Builders of machine axes need a servo motor that drives a ball screw, belt pulley or gearbox directly. It must start and stop quickly, hold a load at standstill for hours and know its position after a power cut. It replaces motors on existing machines, so its mounting, shaft and plugs are fixed. Most machines are dry; on wet ones the user must be able to add a standard shaft seal without opening the motor. This is a premium product: reliability outweighs price.

The maker is an ordinary motor works with machining, winding, sheet and assembly shops. It buys castings, forgings, mouldings, extrusions, pressings, sintered and rubber parts, and catalogue items.

| Need | Target or limit |
|---|---|
| Torque | 19.4 N m continuous at stall, 48.6 N m peak |
| Output | 5.4 kW continuous at 4000 rpm |
| Supply | 460 V three-phase servo drive |
| Rotor inertia | 0.0016 kg m² at most |
| Cogging | 0.4 N m peak to peak at most |
| Balance | G 2.5 |
| Shaft load | 900 N radial at mid shaft end, 20,000 h at 4000 rpm |
| Size | 320 mm long with shaft, 160 mm wide, 120 mm above the axis |
| Mass | 17 kg at most |
| Surroundings | 40 °C, on a 305 × 305 × 12.7 mm aluminium plate, painted or bare; IP51, shaft horizontal |
| Mounting | IEC 60072-1 FF165: pilot 130 j6, four 12 mm holes on 165 mm; M10 socket screws from behind |
| Shaft end | 28 j6 × 60, key 8 × 7 × 40, M10 thread |
| Feedback | Absolute over 4096 turns, 1024 sine periods a turn, 9 V; normally closed overheat contact |
| Plugs | Two shell-16 bayonet receptacles, 4 and 19 positions, facing the shaft |
| Volume | 3,000 a year |

## Design

**What the duty asks**

Full speed is 419 rad/s, so 5.4 kW needs 12.9 N m. Stall, at 19.4 N m, sets the copper loss; full speed adds iron loss. Peak torque sets the shaft and joints. The 900 N side load sets the front bearing.

**Rotor diameter against length**

A fanless induction motor has rotor losses to shed. At perhaps half the continuous air-gap shear it would need twice the active length, some 100 mm more, and would pass 320 mm. I choose permanent magnets.

The stator bore is 68 mm and the stack 101.5 mm. Stall shear is 19.4 / (2π × 0.034² × 0.1015) = 26 kPa, and peak is 66 kPa. Torque follows diameter squared times length:

- An 80 mm bore would need only 73 mm of stack, but inertia would rise to about 0.0019 kg m².
- A 56 mm bore would need 150 mm of stack, making the motor about 333 mm long.

At 68 mm the magnets give 0.544 kg × 0.00095 m² = 0.00052 kg m² and their sleeves 0.00062. Shaft and rings bring the total to about 0.00144.

**Coils that slide on from outside**

Twelve teeth carry one coil each, against eight poles. A distributed coil would span a pole, 37 mm at mid-slot, where a tooth coil averages 16 mm. That adds at least 40 mm to a 260 mm turn, or 15 % more resistance. But a tooth coil links only 0.866 of the flux, so at equal torque and copper section the distributed coil would have 1.15 × 0.866² = 0.86 of its loss. I still choose tooth coils: they do not cross, so each can be wound closely and slid on finished.

Low cogging favours slots closed at the bore, which cannot be wound from inside. The core is therefore a star of teeth, joined by 0.5 mm bridges, in a separate yoke ring. Coils are wound on a mandrel and slid on from outside, then the yoke is pressed over. Both are progressive-die stampings, 290 sheets each of 0.35 mm M270-35A; thin sheet suits the 267 Hz at full speed.

Each coil has 25 turns of 1.8 mm wire, with four in series per phase. I estimate 1.28 N m per ampere rms cold and 1.15 hot, so stall takes up to 17 A, or 6.7 A/mm². Back voltage at 4000 rpm is 1.28 × 419 / √3 = 310 V, which leaves the 460 V drive headroom.

PPSU film lines the slots and separates the phases. Moulded PPS insulators carry the end turns, and epoxy fills the slots and ends to carry heat out. Three 155 °C switches, one per phase, sit on the coils.

**Skewed magnet rows from one sleeve**

Cogging repeats every 15°. Four magnet rows are stepped by a quarter of that, 3.75°. One sintered sleeve with two keyways gives all four positions by being turned over, so one press tool is enough.

At full speed a 17 g magnet pulls outward with 0.017 × 0.031 × 419² = 93 N. It is glued, and an aramid band binds it. The running gap is (68 − 66.8) / 2 = 0.6 mm. Aluminium rings at both ends are drilled for balancing.

**Bearings in aluminium that grows**

With bearing centres 149 mm apart and the load 50.5 mm ahead of the front one, that bearing carries 900 × 199.5 / 149 = 1,205 N. A 6206, at 19.5 kN capacity, lasts about 17,700 h at 4000 rpm, which is too short. A 6306, at 26.7 kN, gives about 45,000 h. The rear 6205 carries about 300 N.

The front seat has 0.015 mm of interference and loses 0.0008 mm per kelvin, so it lets go after about 19 K. A steel retainer therefore clamps the outer ring against a circlip. The rear bearing slides against a wave spring, because the frame grows more than the shaft; an O-ring keeps its outer ring from creeping.

The C45 shaft is ground on its journals. At the circlip groove, 28.6 mm across, the side load bends it with 37 N m, or 16 MPa. Peak torque gives about 18 MPa of shear at the keyway, taken as a 24 mm round. The key bears at 3,470 N / (40 × 2.6 mm²) = 33 MPa. C45 yields at about 300 MPa and bears some 250 MPa of reversed bending, so all three pass, even if the groove's notch raises its stress fourfold.

**A frame that clears the mounting screws**

The housing is a 6063 extrusion, 142 mm across, with hollow corners. Its walls leave 1.8 mm beside a 16 mm M10 screw head. A casting would need a long core for a shape that is constant along its length.

The housing is shrunk over the stator with 0.2 mm of interference. It loses 0.00146 mm per kelvin and grips to about 155 °C, so it has no key. Even 1 MPa of pressure holds about 390 N m.

Both shields are gravity die cast in A356, which suits thick bearing bosses at this volume. The thin-walled encoder cover and connector block are pressure die cast in A380. Seats and sealing faces are machined. The front bore has room for a 30 × 72 × 8 seal, pressed in from outside.

**Position feedback and wiring**

A bought encoder sits on a 1:3 cone. A spring tether holds its body, and slots of 14° in the tether set the commutation angle.

No wire crosses the rotating joint. Three phase leads pass through the rear wall to a keyed socket. From its plug, 2.5 mm² pigtails rise to the power receptacle. Encoder and switch wires use their own window and their own half of the block. Earth has its own screw in the rear shield.

**Building and opening it**

1. Coils and separators go onto the star, then the yoke, switches, links and splices.
2. The warm housing goes over the stator. The cap is set and the winding potted.
3. The rear shield is fitted with its spring and O-rings.
4. The rotor is banded, magnetised and balanced, and takes its bearings and the front shield.
5. The rotor is guided into the stator, and eight M5 screws close the front.
6. Encoder, sockets, connector block and cover follow.

For service, the cover gives access to the encoder, three plugs and the earth lug; the block then comes off without cutting a lead. The potted winding cannot be repaired.

**Check against the brief**

- Stall and peak torque: to be tested. Estimates are up to 17 A rms and 60 to 65 A crest. At standstill one phase can carry 17 × √2 = 24 A, with twice its mean loss; its temperature after hours of holding has to be worked out before release.
- Output at 40 °C: to be tested. On a painted plate I estimate 122 °C in the winding and 108 °C at the encoder, whose limit is 115 °C. A bare plate adds about 15 K, which puts the encoder above its limit, so there the target is probably missed and the motor would need derating. To run the encoder at least 108 + 15 − 115 = 8 K cooler, the housing needs fins and more length, within the 16 mm of width and 35 mm of length still free; the gain has to be worked out and tested, and costs mass. Neither this nor the shaft step below is in the model yet, and both hold up its release.
- 460 V supply: to be tested; the estimated back voltage is 310 V.
- Inertia: met, about 0.00144 of 0.0016 kg m².
- Cogging: to be tested.
- Balance: to be tested on every rotor. G 2.5 allows 2.5 / 419 = 0.006 mm of offset.
- Shaft load: met for bearing fatigue, about 45,000 h against 20,000 h. Grease life near 110 °C is to be tested.
- Size: met, 284.5 mm long, 144 mm wide and 104 mm above the axis, within 320, 160 and 120 mm.
- Mass: met, about 15 of 17 kg.
- IP51: to be tested. Without the optional seal, the shaft exit is the weak point. The seal goes in from the front once the shaft key is drawn out.
- Shaft end: diameter, key and thread met, length missed. It ends 60 mm from the mounting face, but the 30 mm journal for the optional seal stands 4 mm in front of that face, so only 56 mm is left for a hub. The journal's step must move back 4 mm to the face, and the seal must then sit deep enough for its lip to stay on the journal.
- Mounting, feedback and plugs: met. The pilot is 130 mm, with four 12 mm holes on 165 mm. The 9 V encoder gives 4096 turns and 1024 periods a turn, and the switches are normally closed. Both shell-16 receptacles, of 4 and 19 positions, face the shaft. Ordinary 20 mm M10 washers do not fit beside the housing; narrow 18 mm ones do.
- Volume: not shown. The processes suit 3,000 a year, but that means 36,000 coils, and the hours for winding, potting and assembly have to be added up. Cost: not costed.

One more point stays open: the switches open at 155 °C, about where the housing loses its grip. The housing runs cooler than the winding, so it should still hold then; this is to be tested, and the grip left at the smallest interference calculated first. If it is too little, the stator needs a tighter fit or a key.

design.py (build123d, millimetres) builds the pieces and their assembly, and ends with product, the parts list, where each made piece names the folder of its shop programs. Its other words: bodies: what moves as one, the first standing still; joins: how the copies of a body hold; joints: a tree, each at 0 in the pose drawn; flexible: thin and springy; cables: drawn only; order: each copy with the way it comes from, and how far; show: about six seconds of the product at work; stands: false if it is held, hung or bolted down; mounted: what a wall, door or bench holds; set: formed after fitting; part_of: the larger machine; in_place: wound, tied or threaded where it sits; yearly: how many are made in a year; spec: the ratings, loads, sizes and flows of such a product; drives: what moves each axis; tools: tool points with their payload. Part 1 of 2:

FILE: design.py
"""Brushless servo motor: 165 mm flange, 19.4 N m, 4000 rpm, multi-turn encoder, no brake.

Round pieces are built about Z, which runs rearward from the mounting face; Y is up."""

from functools import cache
from math import atan2, cos, degrees, hypot, radians, sin, sqrt, tan

from build123d import *


# Mounting face, IEC 60072-1 FF165
FLANGE, FLANGE_T, FLANGE_R = 144, 14, 12
BOLT_CIRCLE, BOLT_HOLE = 165, 12
PILOT_D, PILOT_H = 130, 3.4
AXIS_HEIGHT = FLANGE / 2

# Front shield
CAST_STOCK, CAST_DRAFT = 1, 2
LAND_Z = 15.5
RECESS_R = 59
RECESS_Z, WEB_Z = 17, 21.5
HUB_R, HUB_H, HUB_STEP_R, HUB_STEP_Z = 41, 3, 46.5, 5.5
RIB_W, RIB_LUG_R = 19, 44
POCKET_R, POCKET_Z, POCKET_BLEND, SPOT_D, SPOT_Z = 7, 7.5, 1.5, 10, 8.5
FRONT_SCREW = (42.5, 65.5)
BOSS_R, RETAINER, RETAINER_PCD, RETAINER_SCREWS = 46, (63, 95, 3), 82, 6
RETAINER_NIP, SINK_D = 0.3, 6.8  # the boss ends short of the outer ring, so the retainer springs and clamps the ring on the circlip with 2 to 6 kN
CLIP_T, CLIP_GROOVE_D, CLIP_GROOVE_W = 2.5, 75, 2.65  # DIN 472, 72 x 2.5
SPIGOT_L, SPIGOT_PLAY = 6, 0.08
CORD, GROOVE_DEPTH, GROOVE_W, GROOVE_FROM = 2, 1.5, 2.8, 1.5  # O-ring grooves
LEAD_IN = 0.5

# Housing
HOUSING, HOUSING_END = 142, 176
HOUSING_L = HOUSING_END - LAND_Z
LOBE, CORNER_ROOT_R, TOP_EDGE_R, SIDE_EDGE_R = 48.5, 8, 6, 2.5
FLUTE_FROM, FLUTE_TO, FLUTE_SLOPE, FLUTE_FLOOR_R = 16.5, 34.5, 30, 68
STATOR_SEAT_D, STATOR_STOP_D, EXTRUDED_BORE = 128, 126.5, 125
END_TAP_DEPTH, END_TAP_DRILL = 15, 19

# Rear shield, from its joint face
REAR, REAR_L = 142, 28
PEDESTAL_W = 73
REAR_SCREW, REAR_BOSS_R, REAR_FLAT = (64.5, 35.5), 6, 26
REAR_SEAT_Z, REAR_SEAT_D = 23, 8
CAVITY_D, REAR_WALL_T, REAR_RIB_W, REAR_RIB_Z = 114, 6, 6, 12
REAR_HUB_R, REAR_HUB_Z, REAR_LIP_D = 32, 8, 43
POST_D, POST_Z, TETHER_SCREW_R, EARTH_R, EARTH_ANGLE = 11, 18, 44, 44, 35
LEAD_SLOT_R, LEAD_SLOT_W, LEAD_SLOT_ANGLE, LEAD_SLOT_AT, SWITCH_HOLE_AT = 44, 14, 66, 242, 150
MOTOR_SOCKET_AT, SWITCH_SOCKET_AT = (39, 322), (42, 122)  # radius and angle of the posts for the two inner sockets
WINDOW_X, WINDOW_W, WINDOW_FROM, WINDOW_TO, WINDOW_R, WINDOW_DEPTH = 13, 22, 10, 22.5, 4.5, 22  # one for power, one for signals
SMALL_CORD, CREEP_GROOVE_DEPTH, CREEP_GROOVE_W, CREEP_GROOVE_FROM = 1.5, 1.25, 2.1, 3  # O-ring that keeps the floating ring from creeping
SLEEVING_T, SLEEVING_END_R = 0.5, 54.5
TAP_DEPTH, TAP_DRILL = 9, 12  # M3 and M4

# Encoder cover, from its flange
MOTOR_L = 224.5
COVER_Z = HOUSING_END + REAR_L
COVER_D, COVER_FLANGE_T, COVER_WALL, COVER_SPIGOT_L, COVER_PCD = 135, 3.5, 2.5, 5.5, 125
PRY_W, PRY_H, PRY_R = 9, 1.5, 62.5  # two notches for a blade under the flange
DIE_STOCK = 0.5

# Connector block, from the middle of its front lower edge; Z up, Y rearward
BLOCK_FRONT, BLOCK_W, BLOCK_H, BLOCK_SLAB, BLOCK_EDGE_R = 175, 67, 32, 9.5, 3
FOOT_W, FOOT_T, FOOT_R = 72, 3, 2
FOOT_L = COVER_Z - BLOCK_FRONT
HOOD_W, HOOD_H, BLOCK_WALL, BLOCK_FACE_T, COLUMN_D = 50, 21, 2.5, 4.5, 8
CORE_PIN = (1.4, 1.05, 11)  # radius at root and tip, and length, of the column's cored leads
PAD_T, PAD_W = 6.8, 5  # ribs behind the receptacles' screws
BLOCK_SCREWS = [(-31, 23.5), (31, 23.5), (0, 6)]
BLOCK_SEAT_D, BLOCK_SEAT_DEPTH = 6, 3
GASKET_T, GASKET_GAP, SPACER_D = 1.5, 1, 5  # three spacers set the squeeze

# Bayonet receptacles, shell size 16, from the back of the flange
SOCKET_X, SOCKET_Z = 17, 16.5
SOCKET_FLANGE, SOCKET_FLANGE_T, SOCKET_HOLES = 31, 2.2, 24.6
SHELL_D, SHELL_BORE, SHELL_L, SHELL_COLLAR_D = 25.4, 22.4, 14, 28.5
SHELL_TAIL_D, SHELL_TAIL_L, SOCKET_CUTOUT, CUTOUT_DEPTH = 22.5, 8, 23, 8
SOCKET_SEAL_D, SOCKET_SEAL_DEPTH = 26.8, 1.15  # recess for an O-ring; the flange bears on bare metal
SOCKET_TAP = (4.6, 5.4)  # the tapped holes are blind
POWER_PITCH, SIGNAL_PITCH = 7.4, 4
PIN_TIP, POWER_CONTACT, SIGNAL_CONTACT = 11.5, (2.4, 3.4), (1.6, 2)  # diameters of pin and crimp barrel
PIN_TAIL, BARREL_L, EARTH_CLIP = 5, 5, (0.6, 3)  # the barrels end inside the insert

# Shaft, from the mounting face; its end is IEC 60072-1, 28 j6 x 60 with an 8 x 7 key
SHAFT_D, SHAFT_OUT, SHAFT_STEP = 28, 60, 4
RELIEF_W, RELIEF_DEPTH = 1.5, 0.3
KEY_W, KEY_H, KEY_L, KEYWAY_DEPTH, KEYWAY_L, KEY_TIGHT = 8, 7, 40, 4, 49, 0.02
KEY_ANGLE, KEY_EDGE_R = 11, 0.4
END_THREAD, END_THREAD_L, END_DRILL_L = 10, 22, 28
CENTRE_MOUTH = 0.65  # radius of a centre hole's mouth over its thread size
FRONT_BEARING, FRONT_BEARING_Z = (30, 72, 19), 11  # 6306
REAR_BEARING, REAR_BEARING_Z = (25, 52, 15), 162  # 6205
JOURNAL_TIGHT, SEAT_TIGHT, FLOAT_PLAY = 0.01, 0.015, 0.02  # k5 journals, M6 front seat, sliding rear seat
SHAFT_CLIP_T, SHAFT_GROOVE_D, SHAFT_GROOVE_W = 1.5, 28.6, 1.6  # DIN 471, 30 x 1.5
COLLAR_D, SLEEVE_SEAT_D, REAR_SHOULDER_D, STUB_D = 39, 34, 32, 20
TAPER_D, TAPER_Z, TAPER_L, TAPER = 12, 184, 9, 1 / 3  # encoder cone 1:3
TAPER_THREAD_L, TAPER_DRILL_L = 14, 17
ROTOR_KEY, ROTOR_KEY_DEPTH = (10, 8, 90), 5  # DIN 6885 A
BEARING_EDGE, RACEWAY, BALL_PLAY, SEAL_T, SEAL_RECESS = 0.8, 3, 0.04, 1, 1.5
SPRING_GAP, SPRING_WAVES, SPRING_W, SPRING_T = 2.5, 4, 3.5, 0.6

# Rotor
STACK_Z = 47
POLES, MAGNET_ROWS, MAGNET_L, MAGNET_W, MAGNET_D = 8, 4, 25.4, 20, 66
SKEW_STEP = 3.75  # a quarter of the 15 degree cogging period
ROW_STEPS = (-1.5, 0.5, 1.5, -0.5)  # front to rear; in this order the end rows' empty keyways balance those of the middle rows
SLEEVE_D, SLEEVE_RIB_H, MAGNET_PLAY, ROWS_L = 57, 1, 0.2, MAGNET_ROWS * MAGNET_L
SHRINK, SLEEVE_TIGHT = 0.05, 0.025  # of the aluminium rings and the sintered sleeves
RING_T, BAND_T, GLUE_LINE = 4, 0.4, 0.05

# Stator: a star of twelve teeth, which takes the finished coils from outside, in a yoke ring; a tooth lies along X
TEETH, SHEETS, SHEET_T = 12, 290, 0.35
STACK_L = SHEETS * SHEET_T
STATOR_SHRINK = 0.2  # the housing goes on at 180 C, and grips until it is 155 C warm
STATOR_D, STATOR_BORE, YOKE_BORE = STATOR_SEAT_D + STATOR_SHRINK, 68, 116.6
TOOTH_W, TOOTH_NECK, BRIDGE_T, BRIDGE_W, PUNCH_R = 10.5, 36.4, 0.5, 4, 0.3
STAR_D, STAR_TIGHT, TOOTH_SHOULDER = 118.4, 0.04, 57.8  # each tooth ends in a wedge that seats in a notch of the yoke
COIL_PLAY = 0.1  # all round the tooth
LINER_T, LINER_R, LINER_OVER = 0.25, 0.5, 2.5
LINER_FROM, LINER_TO, FLAP_GAP = 36.5, 56.5, 0.25  # along the tooth, and off the slot's middle
FLAP_ROOT, FLAP_ENDS = 35.3, (37.5, 52)  # along the slot's middle
SEPARATOR_R, SEPARATOR_W, SEPARATOR_CORNER_R, SEPARATOR_OVER = 46.5, 22, 1, 8
LINER_L, SEPARATOR_L = STACK_L + 2 * LINER_OVER, STACK_L + 2 * SEPARATOR_OVER
CROWN_H, CROWN_R, CHEEK_T, CHEEK_H = 5, 2.3, 1.2, 10.8
WIRE_D, ENAMELLED_D, WIRE_PITCH, TURN_R, LEAD_R = 1.8, 1.88, 1.95, 3.5, 2.5  # IEC 60317 grade 2, 1.91 over the enamel at most
LAYER_TURNS, TOP_LAYER_TURNS = 10, 6
FIRST_TURN = (55.25, 6.6, 6)  # along the tooth, beside it, over the stack
START_X, START_Z, LINK_Z, LEAD_TOP = 60.4, 5, 12.7, 19
LINK_APEX, LINK_BOW_R = 58, 45
SPLICE_PITCH, SPLICE_WALL, SPLICE_L = ENAMELLED_D + 0.02, 0.4, 3.5
POT_FRONT, POT_REAR = 12.5, 19.4
CAP_D, CAP_BORE, CAP_WALL, CAP_ROOF, CAP_DRAFT, LEAD_HOLE = 127.2, 87, 1, 1.6, 0.7, 3.4
SWITCH, SWITCH_X, SWITCH_LEADS, SWITCH_PAD = (6, 13, 3), 40.6, 8, (7.4, 16)
SWITCH_TEETH, SWITCH_WIRE_Z = (3, 2, 1), 16  # one coil of each phase
FIRST_TOOTH = 195

# Encoder and its tether, from the encoder's front face
ENCODER_Z, ENCODER_D, ENCODER_L, ENCODER_HUB_D, ENCODER_PCD = 187, 50, 32, 15, 34
ENCODER_SCREW_Z, ENCODER_BOARD_Z, PLUG = 19, 20, (14, 9, 4.5)
TETHER_T, TETHER_R, TETHER_W, TETHER_RING_D, TETHER_BORE = 0.3, 1.5, 20, 44, 24
TETHER_LEG_X, TETHER_END_X, TETHER_SLOT_ANGLE = 31, 49, 14

POWER_WIRE_D, SIGNAL_WIRE_D, PLUG_WAYS, PLUG_PITCH = 3, 1, 8, 1.5
MOTOR_PLUG, SWITCH_PLUG = (3, 5.7, 8, 15), (2, 3, 5, 10)  # ways, pitch, height, and length of the socket
SOCKET_FOOT, SOCKET_RISE, SOCKET_MOUTH, LATCH_T, LATCH_BARB = (7, 1.5), 4.5, 4, 0.8, 0.4
WIRE_LANE, WINDOW_ENTRY, POWER_BEND, SIGNAL_BEND = 4.3, 52, 11, 8.5
LUG_T, WASHER_T = 0.8, 0.5
PLATE, PLATE_R, PLATE_Z = (0.2, 28, 80), 2, 96  # rating plate
CLEARANCE = {3: 3.4, 4: 4.5, 5: 5.5}
TAP_SIZE = {3: 2.5, 4: 3.3, 5: 4.2, 10: 8.5}

FRONT_SCREWS = [(sx * a, sy * b) for a, b in (FRONT_SCREW, FRONT_SCREW[::-1]) for sx in (1, -1) for sy in (1, -1)]
REAR_SCREWS = [(s * x, y) for x, y in (REAR_SCREW, (REAR_SCREW[1], -REAR_SCREW[0])) for s in (1, -1)]
SOCKET_SCREWS = [(s * SOCKET_X + a * SOCKET_HOLES / 2, SOCKET_Z + b * SOCKET_HOLES / 2) for s in (1, -1) for a in (1, -1) for b in (1, -1)]
FRONT_SHOULDER_Z = FRONT_BEARING_Z + FRONT_BEARING[2]
SHAFT_CLIP_Z = FRONT_BEARING_Z - SHAFT_CLIP_T
BOSS_Z = FRONT_SHOULDER_Z - RETAINER_NIP
RETAINER_HOLES = [360 * k / RETAINER_SCREWS for k in range(RETAINER_SCREWS)]
REAR_BORE_FROM = REAR_BEARING_Z - HOUSING_END
REAR_BORE_TO = REAR_BORE_FROM + REAR_BEARING[2] + SPRING_GAP
TETHER_RISE = HOUSING_END + POST_Z - ENCODER_Z + TETHER_T
BLOCK_SETBACK = HOUSING_END - BLOCK_FRONT
WIRE_WAY = (WINDOW_W - 2 * SLEEVING_T, WINDOW_TO - WINDOW_FROM - 2 * SLEEVING_T, WINDOW_R - SLEEVING_T)
WINDOW_MIDDLE = (WINDOW_FROM + WINDOW_TO) / 2
CREEP_GROOVE_Z = REAR_BORE_FROM + CREEP_GROOVE_FROM
PITCH_ANGLE = 360 / TEETH
BASE = (Align.CENTER, Align.CENTER, Align.MIN)


def polar(radius, angle):
    return radius * cos(radians(angle)), radius * sin(radians(angle))


def slope(angle):
    return tan(radians(angle))


def looking_back(z):
    """A sketch plane at z from which an extrusion runs toward -Z."""
    return Plane((0, 0, z), x_dir=(1, 0, 0), z_dir=(0, 0, -1))


def turned(*corners):
    """A half section for a revolve about Z, from corners (radius, z) or (radius, z, fillet)."""
    with BuildSketch(Plane.XZ, mode=Mode.PRIVATE) as section:
        Polygon(*[corner[:2] for corner in corners], align=None)
        for *place, radius in (corner for corner in corners if len(corner) == 3):
            fillet(section.vertices().sort_by_distance(place)[0], radius)
    return section.sketch


def ring(inside, outside, z0, z1):
    """The half section of a plain ring between two diameters."""
    return turned((inside / 2, z0), (outside / 2, z0), (outside / 2, z1), (inside / 2, z1))


def spigot_cut(diameter, face, length, way, reach):
    """What the lathe takes from round a spigot with an O-ring groove; it stands on z = face and points along way."""
    r, root = (diameter - SPIGOT_PLAY) / 2, diameter / 2 - GROOVE_DEPTH
    steps = [(reach, 0), (r, 0), (r, GROOVE_FROM), (root, GROOVE_FROM), (root, GROOVE_FROM + GROOVE_W), (r, GROOVE_FROM + GROOVE_W),
             (r, length - LEAD_IN), (r - LEAD_IN, length), (r - LEAD_IN, length + 2), (reach, length + 2)]
    return turned(*[(x, face + way * z) for x, z in steps])


def tapped(size, thread, drill):
    """A blind tapped hole down -Z, with its drill's point."""
    core = TAP_SIZE[size] / 2
    with BuildPart(mode=Mode.PRIVATE) as hole:
        revolve(turned((0, 0), (size / 2, 0), (size / 2, -thread), (core, -thread), (core, -drill), (0, -drill - core * slope(20))), Axis.Z)
    return hole.part


def bends_of(corners, radii):
    """For each inner corner of a wire: where its bend starts, its middle, and where it ends."""
    points = [Vector(corner) for corner in corners]
    for before, corner, after, radius in zip(points, points[1:], points[2:], radii):
        way_in, way_out = (corner - before).normalized(), (after - corner).normalized()
        half = radians(way_in.get_angle(way_out)) / 2
        yield (corner - way_in * radius * tan(half), corner + (way_out - way_in).normalized() * radius * (1 / cos(half) - 1),
               corner + way_out * radius * tan(half))


def bent_wire(corners, radii, diameter=ENAMELLED_D):
    """Winding wire, drawn over its enamel."""
    with BuildPart(mode=Mode.PRIVATE) as wire:
        with BuildLine() as path:
            here = corners[0]
            for start, middle, end in bends_of(corners, radii):
                Line(here, start)
                ThreePointArc(start, middle, end)
                here = end
            Line(here, corners[-1])
        with BuildSketch(Plane(corners[0], z_dir=Vector(corners[1]) - Vector(corners[0]))):
            Circle(diameter / 2)
        sweep(path=path.wire())
    return wire.part


# Frame

def cross_outline():
    """The square with hollow corners that clears the mounting bolts."""
    with BuildSketch(mode=Mode.PRIVATE) as cross:
        Rectangle(HOUSING, 2 * LOBE)
        Rectangle(2 * LOBE, HOUSING)
        for x, y, radius in ((LOBE, LOBE, CORNER_ROOT_R), (LOBE, HOUSING / 2, TOP_EDGE_R), (HOUSING / 2, LOBE, SIDE_EDGE_R)):
            fillet(cross.vertices().filter_by(lambda v: hypot(abs(v.X) - x, abs(v.Y) - y) < 0.01), radius)
    return cross.sketch


def screw_pockets():
    """The two pockets of one edge: a straight flank toward the corner, a 45 degree flank toward the middle."""
    x, y = FRONT_SCREW
    edge, lean = FLANGE / 2 + 3, POCKET_R * sqrt(0.5)
    with BuildSketch(mode=Mode.PRIVATE) as pocket:
        with BuildLine():
            root = ThreePointArc((x - lean, y - lean), (x, y - POCKET_R), (x + POCKET_R, y))
            Polyline(root @ 1, (x + POCKET_R, edge), (x - 2 * lean - edge + y, edge), root @ 0)
        make_face()
    with BuildPart(mode=Mode.PRIVATE) as pair:
        extrude(Pos(Z=-CAST_STOCK) * pocket.sketch, POCKET_Z + CAST_STOCK, taper=CAST_DRAFT)
        fillet(pair.edges().group_by(Axis.Z)[-1].sort_by(Axis.Y)[:-1], POCKET_BLEND)
        mirror(about=Plane.YZ)
    return pair.part


@cache
def front_casting():
    lean, proud, back = slope(CAST_DRAFT), -PILOT_H - CAST_STOCK, LAND_Z + SPIGOT_L + CAST_STOCK
    pilot, spigot = PILOT_D / 2 + CAST_STOCK, STATOR_SEAT_D / 2 + CAST_STOCK
    bore, boss = FRONT_BEARING[1] / 2 - CAST_STOCK, BOSS_Z + CAST_STOCK
    with BuildPart() as casting:
        with BuildSketch(looking_back(FLANGE_T)):
            RectangleRounded(FLANGE, FLANGE, FLANGE_R)
        extrude(amount=FLANGE_T + CAST_STOCK, taper=1)
        with BuildSketch(Plane.XY.offset(FLANGE_T)):
            add(cross_outline())
        extrude(amount=LAND_Z + CAST_STOCK - FLANGE_T)
        with PolarLocations(0, 4):
            add(screw_pockets(), mode=Mode.SUBTRACT)
        # Pilot ring in front; spigot, web and bearing boss behind
        revolve(turned((pilot + 0.2, -CAST_STOCK), (pilot, proud), (0, proud), (0, boss), (BOSS_R, boss), (BOSS_R + 0.5, WEB_Z, 3),
                       (RECESS_R - 1, WEB_Z), (RECESS_R, back), (spigot, back), (spigot + 0.3, FLANGE_T)), Axis.Z)
        revolve(turned((0, proud), (RECESS_R + 0.3, proud), (RECESS_R + 0.1, 0), (0, 0)), Axis.Z, mode=Mode.SUBTRACT)
        # Four recesses between the diagonal ribs
        with BuildSketch() as recesses:
            Circle(RECESS_R)
            Circle(HUB_R, mode=Mode.SUBTRACT)
            for angle in (45, -45):
                Rectangle(FLANGE, RIB_W, rotation=angle, mode=Mode.SUBTRACT)
            fillet(recesses.vertices(), 2.5)
        extrude(amount=RECESS_Z, taper=CAST_DRAFT, mode=Mode.SUBTRACT)
        revolve(turned((bore - 1, HUB_STEP_Z), (HUB_STEP_R, HUB_STEP_Z, 0.8), (HUB_STEP_R + (RECESS_Z - HUB_STEP_Z) * lean, RECESS_Z, 2),
                       (HUB_STEP_R + 4, RECESS_Z), (HUB_STEP_R + 4, RECESS_Z + 1), (bore - 1, RECESS_Z + 1)), Axis.Z)
        # Hub, with a lug on each rib
        with BuildSketch(looking_back(0)):
            for angle in (45, -45):
                Rectangle(FLANGE, RIB_W - 1, rotation=angle)
            Circle(RIB_LUG_R, mode=Mode.INTERSECT)
            Circle(HUB_R)
        extrude(amount=HUB_H, taper=CAST_DRAFT)
        revolve(turned((0, proud), (bore, proud), (bore - 1, boss), (0, boss)), Axis.Z, mode=Mode.SUBTRACT)
    return casting.part


def make_front_shield():
    bore, groove_z = (FRONT_BEARING[1] - SEAT_TIGHT) / 2, FRONT_BEARING_Z - CLIP_T
    with BuildPart() as shield:
        add(front_casting())
        # Mounting face and pilot
        revolve(turned((FLANGE, 0), (PILOT_D / 2, 0), (PILOT_D / 2, LEAD_IN - PILOT_H), (PILOT_D / 2 - LEAD_IN, -PILOT_H), (RECESS_R - 1, -PILOT_H),
                       (RECESS_R - 1, -2 * PILOT_H), (FLANGE, -2 * PILOT_H)), Axis.Z, mode=Mode.SUBTRACT)
        # One bore for the optional 30 x 72 x 8 shaft seal, the circlip and the bearing; the groove's spare width lies behind the clip
        revolve(turned((0, -HUB_H), (bore + LEAD_IN, -HUB_H), (bore, LEAD_IN - HUB_H), (bore, groove_z), (CLIP_GROOVE_D / 2, groove_z),
                       (CLIP_GROOVE_D / 2, groove_z + CLIP_GROOVE_W), (bore, groove_z + CLIP_GROOVE_W), (bore, BOSS_Z - LEAD_IN), (bore + LEAD_IN, BOSS_Z),
                       (RECESS_R - 4, BOSS_Z), (RECESS_R - 4, BOSS_Z + 2), (0, BOSS_Z + 2)), Axis.Z, mode=Mode.SUBTRACT)
        revolve(spigot_cut(STATOR_SEAT_D, LAND_Z, SPIGOT_L, 1, FLANGE), Axis.Z, mode=Mode.SUBTRACT)
        revolve(ring(2 * RECESS_R - 4, FLANGE, LAND_Z + SPIGOT_L, BOSS_Z), Axis.Z, mode=Mode.SUBTRACT)
        with Locations(*[(*polar(RETAINER_PCD / 2, angle), BOSS_Z) for angle in RETAINER_HOLES]):
            add(tapped(3, TAP_DEPTH, TAP_DRILL), mode=Mode.SUBTRACT)
        with PolarLocations(BOLT_CIRCLE / 2, 4, 45):
            Hole(BOLT_HOLE / 2)
        with Locations(*FRONT_SCREWS):
            Hole(CLEARANCE[5] / 2)
            Cylinder(SPOT_D / 2, SPOT_Z, align=BASE, mode=Mode.SUBTRACT)
    return shield.part


def make_bearing_retainer():
    bore, outside, thickness = RETAINER
    with BuildPart() as retainer:
        revolve(ring(bore, outside, 0, thickness), Axis.Z)
        with Locations(*[(*polar(RETAINER_PCD / 2, angle), thickness) for angle in RETAINER_HOLES]):
            CounterSinkHole(CLEARANCE[3] / 2, SINK_D / 2, counter_sink_angle=90)
    return retainer.part


def housing_section():
    side = HOUSING / 2
    depth = (FLUTE_TO - FLUTE_FROM) / (1 + slope(FLUTE_SLOPE))
    with BuildSketch(mode=Mode.PRIVATE) as flutes:
        Polygon((side + 1, FLUTE_FROM - 1), (side + 1, FLUTE_TO + slope(FLUTE_SLOPE)), (side - depth, FLUTE_FROM + depth), align=None)
        Circle(FLUTE_FLOOR_R, mode=Mode.SUBTRACT)
        fillet(flutes.vertices().filter_by(lambda v: v.X < side), 2)
        mirror(about=Plane.XZ)
        mirror(about=Plane.YZ)
    with BuildSketch(mode=Mode.PRIVATE) as section:
        add(cross_outline())
        add(flutes.sketch, mode=Mode.SUBTRACT)
        fillet(section.vertices().filter_by(lambda v: abs(abs(v.X) - side) < 0.01 and abs(v.Y) < FLUTE_TO + 1), 0.5)
        Circle(EXTRUDED_BORE / 2, mode=Mode.SUBTRACT)
    return section.sketch


def housing_bore():
    """Front to rear: the shield's seat, a ramp to the shoulder that stops the stator, and the stator's seat."""
    seat, stop, shoulder = STATOR_SEAT_D / 2, STATOR_STOP_D / 2, STACK_Z - LAND_Z
    return [(seat + LEAD_IN, 0), (seat, 2 * LEAD_IN), (seat, SPIGOT_L + 1.5), (stop, SPIGOT_L + 4), (stop, shoulder), (seat, shoulder),
            (seat, HOUSING_L - 2 * LEAD_IN), (seat + LEAD_IN, HOUSING_L)]


def make_housing():
    with BuildPart() as housing:
        extrude(housing_section(), HOUSING_L, dir=(0, 0, 1))
        revolve(turned((0, 0), *housing_bore(), (0, HOUSING_L)), Axis.Z, mode=Mode.SUBTRACT)
        with Locations(*[Location((x, y, 0), (180, 0, 0)) for x, y in FRONT_SCREWS]):
            add(tapped(5, END_TAP_DEPTH, END_TAP_DRILL), mode=Mode.SUBTRACT)
        with Locations(*[(x, y, HOUSING_L) for x, y in REAR_SCREWS]):
            add(tapped(4, END_TAP_DEPTH, END_TAP_DRILL), mode=Mode.SUBTRACT)
    return housing.part


TETHER_POSTS = [(TETHER_SCREW_R, 0), (-TETHER_SCREW_R, 0)]
EARTH_POST = polar(EARTH_R, EARTH_ANGLE)
SOCKET_POSTS = [polar(*MOTOR_SOCKET_AT), polar(*SWITCH_SOCKET_AT)]
# Radius at which each rib starts, and its angle: those under the tether's wings start at their posts
REAR_RIBS = [(TETHER_SCREW_R, 0), (TETHER_SCREW_R, 180), *[(REAR_HUB_R - 1, angle) for angle in (EARTH_ANGLE, MOTOR_SOCKET_AT[1], SWITCH_SOCKET_AT[1])]]
COVER_SCREWS = [polar(COVER_PCD / 2, 45 + 90 * k) for k in range(4)]


@cache
def rear_casting():
    spigot, cavity = STATOR_SEAT_D / 2 + CAST_STOCK, CAVITY_D / 2 - CAST_STOCK
    bore, lip, nose = REAR_BEARING[1] / 2 - CAST_STOCK, REAR_LIP_D / 2 - CAST_STOCK, REAR_BORE_FROM - CAST_STOCK
    top = REAR_L + CAST_STOCK
    with BuildPart() as casting:
        with BuildSketch(Plane.XY.offset(-CAST_STOCK)) as outline:
            RegularPolygon(REAR / 2, 8, major_radius=False, rotation=22.5)
            Rectangle(PEDESTAL_W, REAR / 2 + CAST_STOCK + 0.5, align=(Align.CENTER, Align.MIN))
            with Locations(*REAR_SCREWS):
                Circle(REAR_BOSS_R)
            for x, y in REAR_SCREWS:  # each boss runs into the nearest flat
                boss, (out, along) = Vector(x, y), (Vector(x, 0).normalized(), Vector(0, y).normalized())[::1 if abs(x) > abs(y) else -1]
                flat = out * REAR / 2 + along * REAR_FLAT
                Polygon(boss, boss + out * REAR_BOSS_R, flat, flat - out * REAR_BOSS_R, align=None)
        extrude(amount=top + CAST_STOCK, taper=1)
        # Spigot and bearing boss
        revolve(turned((spigot + 0.3, -CAST_STOCK), (spigot, -SPIGOT_L - CAST_STOCK), (spigot - 6, -SPIGOT_L - CAST_STOCK), (spigot - 6.4, 0), (spigot, 0)), Axis.Z)
        revolve(turned((spigot - 6.2, -CAST_STOCK - 1), (spigot - 6.4, 0), (0, 0), (0, -CAST_STOCK - 1)), Axis.Z, mode=Mode.SUBTRACT)
        revolve(turned((0, nose), (REAR_HUB_R - 1, nose), (REAR_HUB_R - 0.4, 0, 2), (REAR_HUB_R + 3, 0), (REAR_HUB_R + 3, 1), (0, 1)), Axis.Z)
        # Encoder cavity, with its hub, ribs and posts
        revolve(turned((0, top), (cavity, top), (cavity - 1, REAR_WALL_T, 3), (REAR_HUB_R + 1, REAR_WALL_T), (REAR_HUB_R - 1, REAR_HUB_Z), (0, REAR_HUB_Z)),
                Axis.Z, mode=Mode.SUBTRACT)
        with BuildSketch(Plane.XY.offset(REAR_WALL_T - 1)):
            for start, angle in REAR_RIBS:
                with Locations(Location(polar(start, angle), angle)):
                    Rectangle(CAVITY_D / 2 + 1 - start, REAR_RIB_W, align=(Align.MIN, Align.CENTER))
        extrude(amount=REAR_RIB_Z - REAR_WALL_T + 1, taper=CAST_DRAFT + 1)
        with BuildSketch(Plane.XY.offset(REAR_WALL_T - 1)):
            with Locations(*TETHER_POSTS, *SOCKET_POSTS, EARTH_POST):
                Circle(POST_D / 2)
        extrude(amount=POST_Z + CAST_STOCK - REAR_WALL_T + 1, taper=CAST_DRAFT)
        with BuildSketch(Plane.XY.offset(REAR_WALL_T)):
            SlotArc(CenterArc((0, 0), LEAD_SLOT_R, LEAD_SLOT_AT - LEAD_SLOT_ANGLE / 2, LEAD_SLOT_ANGLE, mode=Mode.PRIVATE), LEAD_SLOT_W)
            with Locations(polar(LEAD_SLOT_R, SWITCH_HOLE_AT)):
                Circle(LEAD_SLOT_W / 2)
        extrude(amount=-REAR_WALL_T, taper=CAST_DRAFT + 1, mode=Mode.SUBTRACT)
        revolve(turned((0, nose), (bore + 0.2, nose), (bore - 0.4, REAR_BORE_TO - CAST_STOCK), (lip - 0.2, REAR_BORE_TO - CAST_STOCK), (lip, REAR_HUB_Z), (0, REAR_HUB_Z)),
                Axis.Z, mode=Mode.SUBTRACT)
    return casting.part


def make_rear_shield():
    bore, mouth = (REAR_BEARING[1] + FLOAT_PLAY) / 2, CAVITY_D / 2
    pedestal = Plane((0, HOUSING / 2, 0), x_dir=(-1, 0, 0), z_dir=(0, 1, 0))
    with BuildPart() as shield:
        add(rear_casting())
        revolve(spigot_cut(STATOR_SEAT_D, 0, SPIGOT_L, -1, FLANGE), Axis.Z, mode=Mode.SUBTRACT)
        revolve(ring(CAVITY_D - 4, FLANGE, -SPIGOT_L - 2, -SPIGOT_L), Axis.Z, mode=Mode.SUBTRACT)
        revolve(turned((0, REAR_BORE_FROM - 2), (REAR_HUB_R, REAR_BORE_FROM - 2), (REAR_HUB_R, REAR_BORE_FROM), (bore + LEAD_IN, REAR_BORE_FROM),
                       (bore, REAR_BORE_FROM + LEAD_IN), (bore, REAR_BORE_TO), (REAR_LIP_D / 2, REAR_BORE_TO), (REAR_LIP_D / 2, REAR_HUB_Z), (0, REAR_HUB_Z)),
                Axis.Z, mode=Mode.SUBTRACT)
        revolve(ring(bore, REAR_BEARING[1] + 2 * CREEP_GROOVE_DEPTH, CREEP_GROOVE_Z, CREEP_GROOVE_Z + CREEP_GROOVE_W), Axis.Z, mode=Mode.SUBTRACT)
        # Rear face and the cover's seat
        revolve(turned((0, REAR_L + 2), (FLANGE, REAR_L + 2), (FLANGE, REAR_L), (mouth + LEAD_IN, REAR_L), (mouth, REAR_L - 2 * LEAD_IN),
                       (mouth, REAR_L - COVER_SPIGOT_L - 1), (0, REAR_L - COVER_SPIGOT_L - 1)), Axis.Z, mode=Mode.SUBTRACT)
        with Locations(*REAR_SCREWS):
            Hole(CLEARANCE[4] / 2)
            with Locations((0, 0, REAR_SEAT_Z)):
                Cylinder(REAR_SEAT_D / 2, REAR_L, align=BASE, mode=Mode.SUBTRACT)
        with Locations(*[(x, y, REAR_L) for x, y in COVER_SCREWS]):
            add(tapped(4, TAP_DEPTH + 2, TAP_DRILL + 2), mode=Mode.SUBTRACT)
        for size, posts in ((3, TETHER_POSTS + SOCKET_POSTS), (4, [EARTH_POST])):
            with Locations(*[(x, y, POST_Z) for x, y in posts]):
                Cylinder(POST_D / 2, 2, align=BASE, mode=Mode.SUBTRACT)
                add(tapped(size, TAP_DEPTH, TAP_DRILL), mode=Mode.SUBTRACT)
        # Pedestal for the connector block, with the windows for the wires
        with BuildSketch(pedestal):
            Rectangle(FLANGE, 3 * REAR_L)
        extrude(amount=3, mode=Mode.SUBTRACT)
        with BuildSketch(pedestal):
            with Locations((WINDOW_X, WINDOW_MIDDLE), (-WINDOW_X, WINDOW_MIDDLE)):
                RectangleRounded(WINDOW_W, WINDOW_TO - WINDOW_FROM, WINDOW_R)
        extrude(amount=-WINDOW_DEPTH, mode=Mode.SUBTRACT)
        with Locations(pedestal):
            with Locations(*[(x, y - BLOCK_SETBACK) for x, y in BLOCK_SCREWS]):
                add(tapped(3, TAP_DEPTH, TAP_DRILL), mode=Mode.SUBTRACT)
    return shield.part


def pry_notches():
    with BuildPart(mode=Mode.PRIVATE) as notches:
        with BuildSketch(Plane.XY.offset(-DIE_STOCK)):
            with PolarLocations(PRY_R + PRY_W / 2, 2):
                RectangleRounded(PRY_W, PRY_W, 1.5)
        extrude(amount=PRY_H + DIE_STOCK, taper=7)
    return notches.part


@cache
def cover_casting():
    height, skirt = MOTOR_L - COVER_Z, -COVER_SPIGOT_L - DIE_STOCK
    spigot, inside = CAVITY_D / 2 + DIE_STOCK, CAVITY_D / 2 - GROOVE_DEPTH - COVER_WALL + 0.5
    with BuildPart() as casting:
        revolve(turned((0, height), (inside + 1.5, height, 6), (inside + COVER_WALL + 0.3, COVER_FLANGE_T, 1.5), (COVER_D / 2 - 0.2, COVER_FLANGE_T, 1),
                       (COVER_D / 2, -DIE_STOCK), (spigot + 0.2, -DIE_STOCK), (spigot, skirt), (inside + 0.2, skirt),
                       (inside - 1, height - COVER_WALL, 3.5), (0, height - COVER_WALL)), Axis.Z)
        with Locations(*[(x, y, -DIE_STOCK) for x, y in COVER_SCREWS]):
            Cone(CLEARANCE[4] / 2, CLEARANCE[4] / 2 + 0.25, COVER_FLANGE_T + DIE_STOCK, align=BASE, mode=Mode.SUBTRACT)
        add(pry_notches(), mode=Mode.SUBTRACT)
    return casting.part


def make_encoder_cover():
    with BuildPart() as cover:
        add(cover_casting())
        revolve(spigot_cut(CAVITY_D, 0, COVER_SPIGOT_L, -1, FLANGE), Axis.Z, mode=Mode.SUBTRACT)
        split(bisect_by=Plane.XY.offset(-COVER_SPIGOT_L))
    return cover.part


def block_shell(wall, face, floor):
    """The slab and its sloping hood, drawn in by wall at sides and roof and by face at the front."""
    half, hood, back = BLOCK_W / 2 + 0.5 - wall, HOOD_W / 2 - 0.6 * wall, FOOT_L - 0.8 - wall
    knee = BLOCK_SLAB - 0.3 * wall
    with BuildPart(mode=Mode.PRIVATE) as shell:
        with BuildSketch(Plane.XY.offset(floor)):
            Polygon((-half, face), (half, face), (half, knee), (hood, back), (-hood, back), (-half, knee), align=None)
        extrude(amount=BLOCK_H - wall - floor, taper=1.5 if wall else 1)
        roof = Vector(0, BLOCK_H - HOOD_H, FOOT_L - BLOCK_SLAB).normalized()
        split(bisect_by=Plane(Vector(0, BLOCK_SLAB + 1.5, BLOCK_H) - roof * wall, z_dir=roof), keep=Keep.BOTTOM)
        fillet(shell.edges().filter_by(lambda e: e.center().Z > floor + 1 and e.center().Y > face + 1.5), 1 if wall else BLOCK_EDGE_R)
    return shell.part


@cache
def block_casting():
    x, y = BLOCK_SCREWS[2]
    with BuildPart() as room:
        add(block_shell(BLOCK_WALL, BLOCK_FACE_T, -DIE_STOCK))
        with BuildSketch(Plane.XY.offset(BLOCK_H)):
            with Locations(*[(screw_x, 0) for screw_x, _ in SOCKET_SCREWS[::2]]):
                RectangleRounded(PAD_W + 1.2, 2 * PAD_T + 1.2, 1.5)
        extrude(amount=-BLOCK_H - DIE_STOCK, taper=1, mode=Mode.SUBTRACT)
        with BuildSketch(Plane.XY.offset(BLOCK_H)):  # the wall between power and signals
            Rectangle(BLOCK_WALL + 1, FOOT_L, align=(Align.CENTER, Align.MIN))
        extrude(amount=-BLOCK_H - DIE_STOCK, taper=1, mode=Mode.SUBTRACT)
        with BuildSketch(Plane.XY.offset(BLOCK_H)):
            with Locations((x, y / 2)):
                SlotOverall(COLUMN_D + y + 2, COLUMN_D + 2, rotation=90)
        extrude(amount=-BLOCK_H - DIE_STOCK, taper=1.5, mode=Mode.SUBTRACT)
    with BuildPart() as casting:
        add(block_shell(0, -2 * DIE_STOCK, -DIE_STOCK))
        with BuildSketch(Plane.XY.offset(-DIE_STOCK)) as foot:
            with Locations((0, -2 * DIE_STOCK)):
                Rectangle(FOOT_W, FOOT_L + 2 * DIE_STOCK, align=(Align.CENTER, Align.MIN))
            fillet(foot.vertices().group_by(Axis.Y)[-1], FOOT_R)
        extrude(amount=FOOT_T + DIE_STOCK, taper=1)
        add(room.part, mode=Mode.SUBTRACT)
        with Locations((x, y, -DIE_STOCK), Location((x, y, BLOCK_H - BLOCK_SEAT_DEPTH), (180, 0, 0))):
            Cone(*CORE_PIN, align=BASE, mode=Mode.SUBTRACT)
        with Locations((x, y, BLOCK_H - BLOCK_SEAT_DEPTH)):
            Cone(BLOCK_SEAT_D / 2, BLOCK_SEAT_D / 2 + 0.2, BLOCK_SEAT_DEPTH, align=BASE, mode=Mode.SUBTRACT)
    return casting.part


def make_connector_block():
    with BuildPart() as block:
        add(block_casting())
        split(bisect_by=Plane.XY)
        split(bisect_by=Plane.XZ, keep=Keep.BOTTOM)
        with Locations(*BLOCK_SCREWS):
            Hole(CLEARANCE[3] / 2)
        with Locations(Plane.XZ):
            with Locations((SOCKET_X, SOCKET_Z), (-SOCKET_X, SOCKET_Z)):
                CounterBoreHole(SOCKET_CUTOUT / 2, SOCKET_SEAL_D / 2, SOCKET_SEAL_DEPTH, CUTOUT_DEPTH)
            with Locations(*SOCKET_SCREWS):
                add(tapped(3, *SOCKET_TAP), mode=Mode.SUBTRACT)
    return block.part


def make_block_gasket():
    with BuildPart() as gasket:
        with BuildSketch():
            RectangleRounded(PEDESTAL_W, FOOT_L, FOOT_R, align=(Align.CENTER, Align.MIN))
            with Locations(*[(x, BLOCK_SETBACK + WINDOW_MIDDLE) for x in (WINDOW_X, -WINDOW_X)]):
                RectangleRounded(*WIRE_WAY, mode=Mode.SUBTRACT)
            with Locations(*BLOCK_SCREWS):
                Circle(SPACER_D / 2, mode=Mode.SUBTRACT)
        extrude(amount=GASKET_T)
    return gasket.part


def make_block_spacer():
    with BuildPart() as spacer:
        revolve(ring(3.2, SPACER_D, 0, GASKET_GAP), Axis.Z)
    return spacer.part


def make_wire_sleeving():
    """Lines a window of the pedestal, and stands past its inner edge."""
    with BuildPart() as sleeving:
        with BuildSketch(Plane.XZ.offset(-HOUSING / 2)):
            with Locations((WINDOW_X, 0)):
                RectangleRounded(WINDOW_W, WINDOW_TO - WINDOW_FROM, WINDOW_R)
                RectangleRounded(*WIRE_WAY, mode=Mode.SUBTRACT)
        extrude(amount=WINDOW_DEPTH)
        Cylinder(SLEEVING_END_R, REAR_L, mode=Mode.SUBTRACT)
    return sleeving.part


def make_rating_plate():
    with BuildPart() as plate:
        with BuildSketch():
            RectangleRounded(PLATE[2], PLATE[1], PLATE_R)
        extrude(amount=PLATE[0])
    return plate.part


# Stator

def spun(corners, angle):
    """Corners (x, y, radius) turned about the axis."""
    c, s = polar(1, angle)
    return [(x * c - y * s, x * s + y * c, radius) for x, y, radius in corners]


def in_slot(along, beside):
    """A point by its distance along the middle of the slot after the tooth on X, and from that middle toward the tooth."""
    return spun([(along, -beside, 0)], PITCH_ANGLE / 2)[0][:2]


def rounded_outline(corners):
    with BuildSketch(mode=Mode.PRIVATE) as outline:
        Polygon(*[corner[:2] for corner in corners], align=None)
        for x, y, radius in corners:
            if radius:
                fillet(outline.vertices().sort_by_distance((x, y))[0], radius)
    return outline.sketch


def slot_corners():
    """One slot, between the tooth on X and the next: a bridge shuts it at the bore, and it is open outward."""
    half, run_out = TOOTH_W / 2, 3
    side = [(*in_slot(STATOR_BORE / 2 + BRIDGE_T, BRIDGE_W / 2), PUNCH_R), (TOOTH_NECK, half, 2 * PUNCH_R), (TOOTH_SHOULDER, half, 0),
            (TOOTH_SHOULDER + run_out, half - run_out, 0), (TOOTH_SHOULDER + 2 * run_out, half, 0)]
    return side + spun([(x, -y, radius) for x, y, radius in side[::-1]], PITCH_ANGLE)


def make_lamination():
    with BuildPart() as lamination:
        with BuildSketch():  # the star of teeth
            Circle(STAR_D / 2)
            Circle(STATOR_BORE / 2, mode=Mode.SUBTRACT)
            with PolarLocations(0, TEETH):
                add(rounded_outline(slot_corners()), mode=Mode.SUBTRACT)
        extrude(amount=SHEET_T)
    return lamination.part


def notch_corners():
    """The wedge of a tooth's end, run on outward; the star's circle cuts it off."""
    shoulder, half = TOOTH_SHOULDER - STAR_TIGHT / 2, TOOTH_W / 2
    return [(shoulder - 1, -half - 1, 0), (shoulder + half, 0, 0), (shoulder - 1, half + 1, 0)]


def yoke_opening():
    with BuildSketch(mode=Mode.PRIVATE) as opening:
        with PolarLocations(0, TEETH):
            add(rounded_outline(notch_corners()))
        Circle(YOKE_BORE / 2)
        Circle((STAR_D - STAR_TIGHT) / 2, mode=Mode.INTERSECT)
    return opening.sketch


def make_yoke_lamination():
    with BuildPart() as lamination:
        with BuildSketch():
            Circle(STATOR_D / 2)
            add(yoke_opening(), mode=Mode.SUBTRACT)
        extrude(amount=SHEET_T)
    return lamination.part


def liner_corners():
    """The outside of a liner: inner flap, lip over the tooth's tip, flank, back, and outer flap."""
    flank, middle = TOOTH_W / 2 + COIL_PLAY, radians(PITCH_ANGLE / 2)
    return [in_slot(FLAP_ENDS[0], FLAP_GAP), in_slot(FLAP_ROOT, FLAP_GAP), (LINER_FROM, flank), (LINER_TO, flank),
            (LINER_TO, LINER_TO * tan(middle) - FLAP_GAP / cos(middle)), in_slot(FLAP_ENDS[1], FLAP_GAP)]


def folded_film(corners):
    with BuildPart(mode=Mode.PRIVATE) as film:
        with BuildSketch():
            with BuildLine():
                FilletPolyline(*corners, radius=LINER_R + LINER_T)
                offset(amount=LINER_T, side=Side.LEFT)
            make_face()
        extrude(amount=LINER_L, dir=(0, 0, 1))
    return film.part


def make_slot_liner():
    """Film round one side of a coil. Both flaps are folded down after winding and lap the separator, so that no iron faces the wire."""
    with BuildPart() as liner:
        add(folded_film(liner_corners()))
    return liner.part


def make_phase_separator():
    """A strip of film between the two coils of a slot."""
    with BuildPart() as separator:
        with BuildSketch():
            RectangleRounded(SEPARATOR_W, SEPARATOR_L, SEPARATOR_CORNER_R)
        extrude(amount=LINER_T)
    return separator.part


COIL_FROM, COIL_TO = LINER_FROM + LINER_T, LINER_TO - LINER_T


def make_tooth_insulator():
    """A saddle as wide as the tooth: two rails for the end turns and a cheek at each end. The winding mandrel holds it by its window."""
    with BuildPart() as insulator:
        with BuildSketch():
            with Locations(((COIL_FROM + COIL_TO) / 2, 0)):
                Rectangle(COIL_TO - COIL_FROM + CHEEK_T, TOOTH_W)
        extrude(amount=CROWN_H - COIL_PLAY, taper=2)
        fillet(insulator.edges().filter_by(Axis.X).group_by(Axis.Z)[-1], CROWN_R)
        with BuildSketch(Plane.XY.offset(CROWN_H)):
            with Locations(((COIL_FROM + COIL_TO) / 2, 0)):
                RectangleRounded(COIL_TO - COIL_FROM - 1, TOOTH_W - 2 * CROWN_R, 1)
        extrude(amount=-CROWN_H, taper=1, mode=Mode.SUBTRACT)
        with BuildSketch():
            with Locations((COIL_FROM - CHEEK_T / 2, 0), (COIL_TO + CHEEK_T / 2, 0)):
                Rectangle(CHEEK_T, TOOTH_W)
        extrude(amount=CHEEK_H - COIL_PLAY, taper=0.6)
    return insulator.part


def coil_path():
    """Corners and bend radii of one coil; z = 0 is the stack's rear end. The layers step on at alternate ends."""
    x = lambda turn: FIRST_TURN[0] - turn * WIRE_PITCH
    y = lambda layer: FIRST_TURN[1] + layer * WIRE_PITCH
    end = lambda layer: FIRST_TURN[2] + layer * WIRE_PITCH
    inward, outward = range(LAYER_TURNS), range(LAYER_TURNS - 1, -1, -1)
    down = [(k, 0) for k in inward] + [(k, 1) for k in outward] + [(k, 2) for k in range(1, TOP_LAYER_TURNS)]
    up = [(k, 0) for k in inward] + [(k, 1) for k in outward[1:]] + [(k, 2) for k in range(TOP_LAYER_TURNS)]
    corners = [(START_X, y(0), LEAD_TOP), (START_X, y(0), START_Z), (x(0), y(0), START_Z)]
    for n, ((turn_down, layer_down), (turn_up, layer_up)) in enumerate(zip(down, up)):
        front = -STACK_L - end(layer_up)
        corners += [(x(turn_down), y(layer_down), front), (x(turn_up), -y(layer_up), front)]
        for turn, layer in down[n + 1:n + 2]:
            corners += [(x(turn_up), -y(layer_up), end(layer)), (x(turn), y(layer), end(layer))]
    corners.append((*corners[-1][:2], LEAD_TOP))
    return corners, [LEAD_R, LEAD_R] + [TURN_R] * (len(corners) - 4)


def make_coil():
    with BuildPart() as coil:
        add(bent_wire(*coil_path()))
    return coil.part


def lead_places():
    """Radius and angle of a coil's start and of its finish."""
    corners = coil_path()[0]
    return [(hypot(x, y), degrees(atan2(y, x))) for x, y, _ in (corners[0], corners[-1])]

def link_path():
    """From the finish of one coil to the start of the third coil on, which belongs to the same phase."""
    (start_r, start_angle), (finish_r, finish_angle) = lead_places()
    start_angle -= 3 * PITCH_ANGLE
    a, b = polar(finish_r + SPLICE_PITCH, finish_angle), polar(start_r - SPLICE_PITCH, start_angle)
    apex = polar(LINK_APEX, (start_angle + finish_angle) / 2)
    return [(*a, LEAD_TOP), (*a, LINK_Z), (*apex, LINK_Z), (*b, LINK_Z), (*b, LEAD_TOP)], [LEAD_R, LINK_BOW_R, LEAD_R]


def make_phase_link():
    with BuildPart() as link:
        add(bent_wire(*link_path()))
    return link.part


def star_path():
    """A staple between the starts of two neighbouring coils."""
    start_r, start_angle = lead_places()[0]
    leg_r, beside = hypot(start_r, SPLICE_PITCH), degrees(atan2(SPLICE_PITCH, start_r))
    a, b = polar(leg_r, start_angle - beside), polar(leg_r, start_angle - PITCH_ANGLE + beside)
    return [(*a, LEAD_TOP), (*a, LINK_Z), (*b, LINK_Z), (*b, LEAD_TOP)], [LEAD_R, LEAD_R]


def make_star_link():
    with BuildPart() as link:
        add(bent_wire(*star_path()))
    return link.part


def splice_places():
    """Two-wire splices at every coil's finish and at all starts but one; last, the three-wire splice in the middle of the star."""
    (start_r, start_angle), (finish_r, finish_angle) = lead_places()
    half = SPLICE_PITCH / 2
    on_lead = lambda radius, angle, coil: Rot(Z=angle - coil * PITCH_ANGLE) * Pos(radius, 0, LEAD_TOP - SPLICE_L)
    return [*[on_lead(finish_r + half, finish_angle, k) for k in range(TEETH)],
            *[on_lead(start_r - half, start_angle, k) for k in range(3, TEETH)],
            *[on_lead(start_r, start_angle, k) * Location((0, y), 90) for k, y in ((0, -half), (2, half), (1, 0))]]


def splice(wires):
    """A sleeve, as crimped through the enamel of wires that lie side by side."""
    with BuildPart(mode=Mode.PRIVATE) as sleeve:
        with BuildSketch():
            SlotCenterToCenter((wires - 1) * SPLICE_PITCH, WIRE_D + 2 * SPLICE_WALL)
            Rectangle((wires - 1) * SPLICE_PITCH, WIRE_D / 3, mode=Mode.SUBTRACT)
            with GridLocations(SPLICE_PITCH, 0, wires, 1):
                Circle(WIRE_D / 2, mode=Mode.SUBTRACT)
        extrude(amount=SPLICE_L)
    return sleeve.part


def phase_outlets():
    """Where the three phase leads leave the free barrels of their splices."""
    return [place * Pos(SPLICE_PITCH / 2, 0, SPLICE_L) for place in splice_places()[TEETH - 3:TEETH]]


def make_winding_cap():
    """Stands on the yoke, lines the housing's bore and roofs all splices; the resin is filled in through its middle."""
    lean, top = POT_REAR * slope(CAP_DRAFT), POT_REAR + CAP_ROOF
    outside, inside = CAP_D / 2, CAP_D / 2 - CAP_WALL
    with BuildPart() as cap:
        revolve(turned((inside, 0), (outside, 0), (outside - lean, top, 1), (CAP_BORE / 2, top), (CAP_BORE / 2, POT_REAR), (inside - lean, POT_REAR, 0.3)), Axis.Z)
        with Locations(*phase_outlets()):
            Hole(LEAD_HOLE / 2)
    return cap.part


def potting(height, radius):
    """Epoxy round one end of the winding; what soaks between the end turns is weighed and not drawn"""
    with BuildPart(mode=Mode.PRIVATE) as resin:
        revolve(ring(STATOR_BORE + 0.4, 2 * radius, 0, height), Axis.Z)
        with BuildSketch():
            RegularPolygon(COIL_TO + CHEEK_T + GLUE_LINE, TEETH, major_radius=False, rotation=PITCH_ANGLE / 2)
            Circle(STATOR_BORE / 2 + 1, mode=Mode.SUBTRACT)
        extrude(amount=CHEEK_H + GLUE_LINE, mode=Mode.SUBTRACT)
    return resin.part


def make_front_potting():
    with BuildPart() as resin:
        add(potting(POT_FRONT, STATOR_STOP_D / 2))
    return resin.part


def make_slot_potting():
    """Epoxy between one side of a coil and the separator; what soaks between the turns and behind the liner is weighed and not drawn"""
    beside, back = FLAP_GAP + LINER_T + GLUE_LINE, COIL_TO - GLUE_LINE
    side = FIRST_TURN[1] + 2.5 * WIRE_PITCH
    edge = lambda y: (y + beside / cos(radians(PITCH_ANGLE / 2))) / slope(PITCH_ANGLE / 2)
    with BuildPart() as resin:
        extrude(rounded_outline([(edge(side), side, 0), (back, side, 0), (back, side + (back - edge(side)) * slope(PITCH_ANGLE / 2), LINER_R)]), STACK_L)
    return resin.part


SWITCH_Z = FIRST_TURN[2] + 1.5 * WIRE_PITCH
SWITCH_SEATS = [Rot(Z=-k * PITCH_ANGLE) * Pos(SWITCH_X, 0, SWITCH_Z) for k in SWITCH_TEETH]


def make_rear_potting():
    finish_r, finish_angle = lead_places()[1]
    room, span = WIRE_D + 0.2, len(SWITCH_TEETH) * PITCH_ANGLE
    with BuildPart() as resin:
        add(potting(POT_REAR, CAP_D / 2 - CAP_WALL - POT_REAR * slope(CAP_DRAFT)))
        with PolarLocations(0, TEETH):
            with Locations(((START_X + LINER_TO + room / 2) / 2, FIRST_TURN[1])):
                Box(START_X - LINER_TO + room / 2, room + 0.1, LEAD_TOP, align=BASE, mode=Mode.SUBTRACT)
        for k in range(TEETH):
            with Locations(polar(finish_r, finish_angle - k * PITCH_ANGLE)):
                Cylinder(room / 2 + 0.2, LEAD_TOP, align=BASE, mode=Mode.SUBTRACT)
        with PolarLocations(0, TEETH - 3, 0, -(TEETH - 3) * PITCH_ANGLE):
            add(bent_wire(*link_path(), room), mode=Mode.SUBTRACT)
        with PolarLocations(0, 2, 0, -2 * PITCH_ANGLE):
            add(bent_wire(*star_path(), room), mode=Mode.SUBTRACT)
        with Locations(*[place * Pos(Z=-GLUE_LINE) for place in splice_places()]):
            Box(3 * SPLICE_PITCH + 2 * SPLICE_WALL + 0.2, WIRE_D + 2 * SPLICE_WALL + 0.2, 2 * SPLICE_L, align=BASE, mode=Mode.SUBTRACT)
        # Room for the three switches and their wires
        with BuildSketch():
            SlotArc(CenterArc((0, 0), SWITCH_X, -(SWITCH_TEETH[0] + 0.5) * PITCH_ANGLE, span, mode=Mode.PRIVATE), SWITCH[0] + 1.2)
        extrude(amount=SWITCH_WIRE_Z + SIGNAL_WIRE_D, mode=Mode.SUBTRACT)
        with Locations(polar(SWITCH_X, SWITCH_HOLE_AT - FIRST_TOOTH)):
            Cylinder(SWITCH[0] / 2, POT_REAR, align=BASE, mode=Mode.SUBTRACT)
    return resin.part


def make_thermal_switch():
    with BuildPart() as switch:
        Box(*SWITCH, align=BASE)
        fillet(switch.edges().filter_by(Axis.Y), 0.6)
    return switch.part


def make_switch_pad():
    """A second, separate insulation between a switch and its coil."""
    with BuildPart() as pad:
        with BuildSketch():
            RectangleRounded(*SWITCH_PAD, SEPARATOR_CORNER_R)
        extrude(amount=LINER_T)
    return pad.part


# Rotor

def shaft_steps():
    """From the tip rearward: diameter, and where that step ends."""
    return [(SHAFT_D, -SHAFT_STEP), (FRONT_BEARING[0] + JOURNAL_TIGHT, FRONT_SHOULDER_Z), (COLLAR_D, STACK_Z - RING_T),
            (SLEEVE_SEAT_D + SHRINK, STACK_Z + ROWS_L + RING_T + 1), (REAR_SHOULDER_D, REAR_BEARING_Z),
            (REAR_BEARING[0] + JOURNAL_TIGHT, REAR_BEARING_Z + REAR_BEARING[2] + 1), (STUB_D, TAPER_Z - 2)]


def shaft_outline():
    """Corners (radius, z) from tip to cone; each step has a lead-in on its outer corner."""
    steps, corners = shaft_steps(), [(SHAFT_D / 2 - 1, -SHAFT_OUT), (SHAFT_D / 2, 1 - SHAFT_OUT)]
    for (d, z), (next_d, _) in zip(steps, steps[1:] + [(TAPER_D, 0)]):
        r, next_r = d / 2, next_d / 2
        corners += [(r, z), (next_r - LEAD_IN, z), (next_r, z + LEAD_IN)] if next_d > d else [(r, z - LEAD_IN), (r - LEAD_IN, z), (next_r, z)]
    return corners + [(TAPER_D / 2, TAPER_Z), ((TAPER_D - TAPER * TAPER_L) / 2, TAPER_Z + TAPER_L)]


def make_shaft():
    tail = TAPER_Z + TAPER_L
    with BuildPart() as shaft:
        revolve(turned((0, -SHAFT_OUT), *shaft_outline(), (0, tail)), Axis.Z)
        revolve(ring(SHAFT_D - 2 * RELIEF_DEPTH, COLLAR_D, -SHAFT_STEP - RELIEF_W, -SHAFT_STEP), Axis.Z, mode=Mode.SUBTRACT)
        revolve(ring(SHAFT_GROOVE_D, COLLAR_D, SHAFT_CLIP_Z, SHAFT_CLIP_Z + SHAFT_GROOVE_W), Axis.Z, mode=Mode.SUBTRACT)
        # Tapped 60 degree centre holes, DIN 332 D
        for end, size, thread, drill in ((Location((0, 0, -SHAFT_OUT), (180, 0, 0)), END_THREAD, END_THREAD_L, END_DRILL_L),
                                         (Pos(Z=tail), 4, TAPER_THREAD_L, TAPER_DRILL_L)):
            with Locations(end):
                add(tapped(size, thread, drill), mode=Mode.SUBTRACT)
                Cone(0, CENTRE_MOUTH * size, CENTRE_MOUTH * size / slope(30), align=(Align.CENTER, Align.CENTER, Align.MAX), mode=Mode.SUBTRACT)
        with BuildSketch(Plane.ZX.offset(SHAFT_D / 2 - KEYWAY_DEPTH)):
            with Locations((-SHAFT_OUT, 0)):
                SlotOverall(2 * KEYWAY_L, KEY_W - KEY_TIGHT)
        extrude(amount=KEY_H, mode=Mode.SUBTRACT)
        with BuildSketch(Plane.ZX.offset(SLEEVE_SEAT_D / 2 - ROTOR_KEY_DEPTH)):
            with Locations((STACK_Z + ROWS_L / 2, 0)):
                SlotOverall(ROTOR_KEY[2] + 0.2, ROTOR_KEY[0] - KEY_TIGHT)
        extrude(amount=ROTOR_KEY[1], mode=Mode.SUBTRACT)
    return shaft.part


def make_shaft_key():
    with BuildPart() as key:
        with BuildSketch():
            RectangleRounded(KEY_W, KEY_H, KEY_EDGE_R)
        extrude(amount=KEY_L)
    return key.part


def make_rotor_key():
    with BuildPart() as key:
        with BuildSketch(Plane.ZX):
            SlotOverall(ROTOR_KEY[2], ROTOR_KEY[0])
        extrude(amount=ROTOR_KEY[1])
    return key.part


SLEEVE_BORE = SLEEVE_SEAT_D + SHRINK - SLEEVE_TIGHT
SLEEVE_KEYWAY = (SLEEVE_SEAT_D / 2 + 3.3, ROTOR_KEY[0] + 0.06, 0.4)
ROW_SKEWS = [steps * SKEW_STEP for steps in ROW_STEPS]


def sleeve_outline():
    """Eight seats for magnets, between ribs."""
    with BuildSketch(mode=Mode.PRIVATE) as outline:
        Circle(SLEEVE_D / 2 + SLEEVE_RIB_H)
        with PolarLocations(SLEEVE_D / 2, POLES):
            Rectangle(MAGNET_W / 2, MAGNET_W + MAGNET_PLAY, mode=Mode.SUBTRACT)
        Circle(SLEEVE_D / 2)
        fillet(outline.vertices().filter_by(lambda v: hypot(v.X, v.Y) > SLEEVE_D / 2 + 0.1), PUNCH_R)
    return outline.sketch


def sleeve_opening(bore):
    """Two keyways, two poles apart, lie off their poles by half a skew step and by one and a half; with the sleeve either way round they give all four rows."""
    top, width, radius = SLEEVE_KEYWAY
    with BuildSketch(mode=Mode.PRIVATE) as opening:
        Circle(bore / 2)
        with Locations(Rot(Z=90 - SKEW_STEP / 2), Rot(Z=180 + 1.5 * SKEW_STEP)):
            RectangleRounded(top, width, radius, align=(Align.MIN, Align.CENTER))
    return opening.sketch


def sleeve_place(row):
    """The rear two sleeves are turned over, and the rows of most skew take the key in their second keyway."""
    skew, turned_over = ROW_SKEWS[row], row >= MAGNET_ROWS / 2
    return Location((0, 0, STACK_Z + (row + 0.5) * MAGNET_L), skew) * Rot(Y=180 * turned_over) * Location((0, 0, -MAGNET_L / 2), -90 * (abs(skew) > SKEW_STEP))


def make_rotor_sleeve():
    bore = SLEEVE_BORE / 2
    with BuildPart() as sleeve:
        extrude(sleeve_outline() - sleeve_opening(SLEEVE_BORE), MAGNET_L)
        revolve(turned((0, 0), (bore + LEAD_IN, 0), (bore - LEAD_IN, 2 * LEAD_IN), (bore - LEAD_IN, MAGNET_L - 2 * LEAD_IN), (bore + LEAD_IN, MAGNET_L), (0, MAGNET_L)),
                Axis.Z, mode=Mode.SUBTRACT)
    return sleeve.part
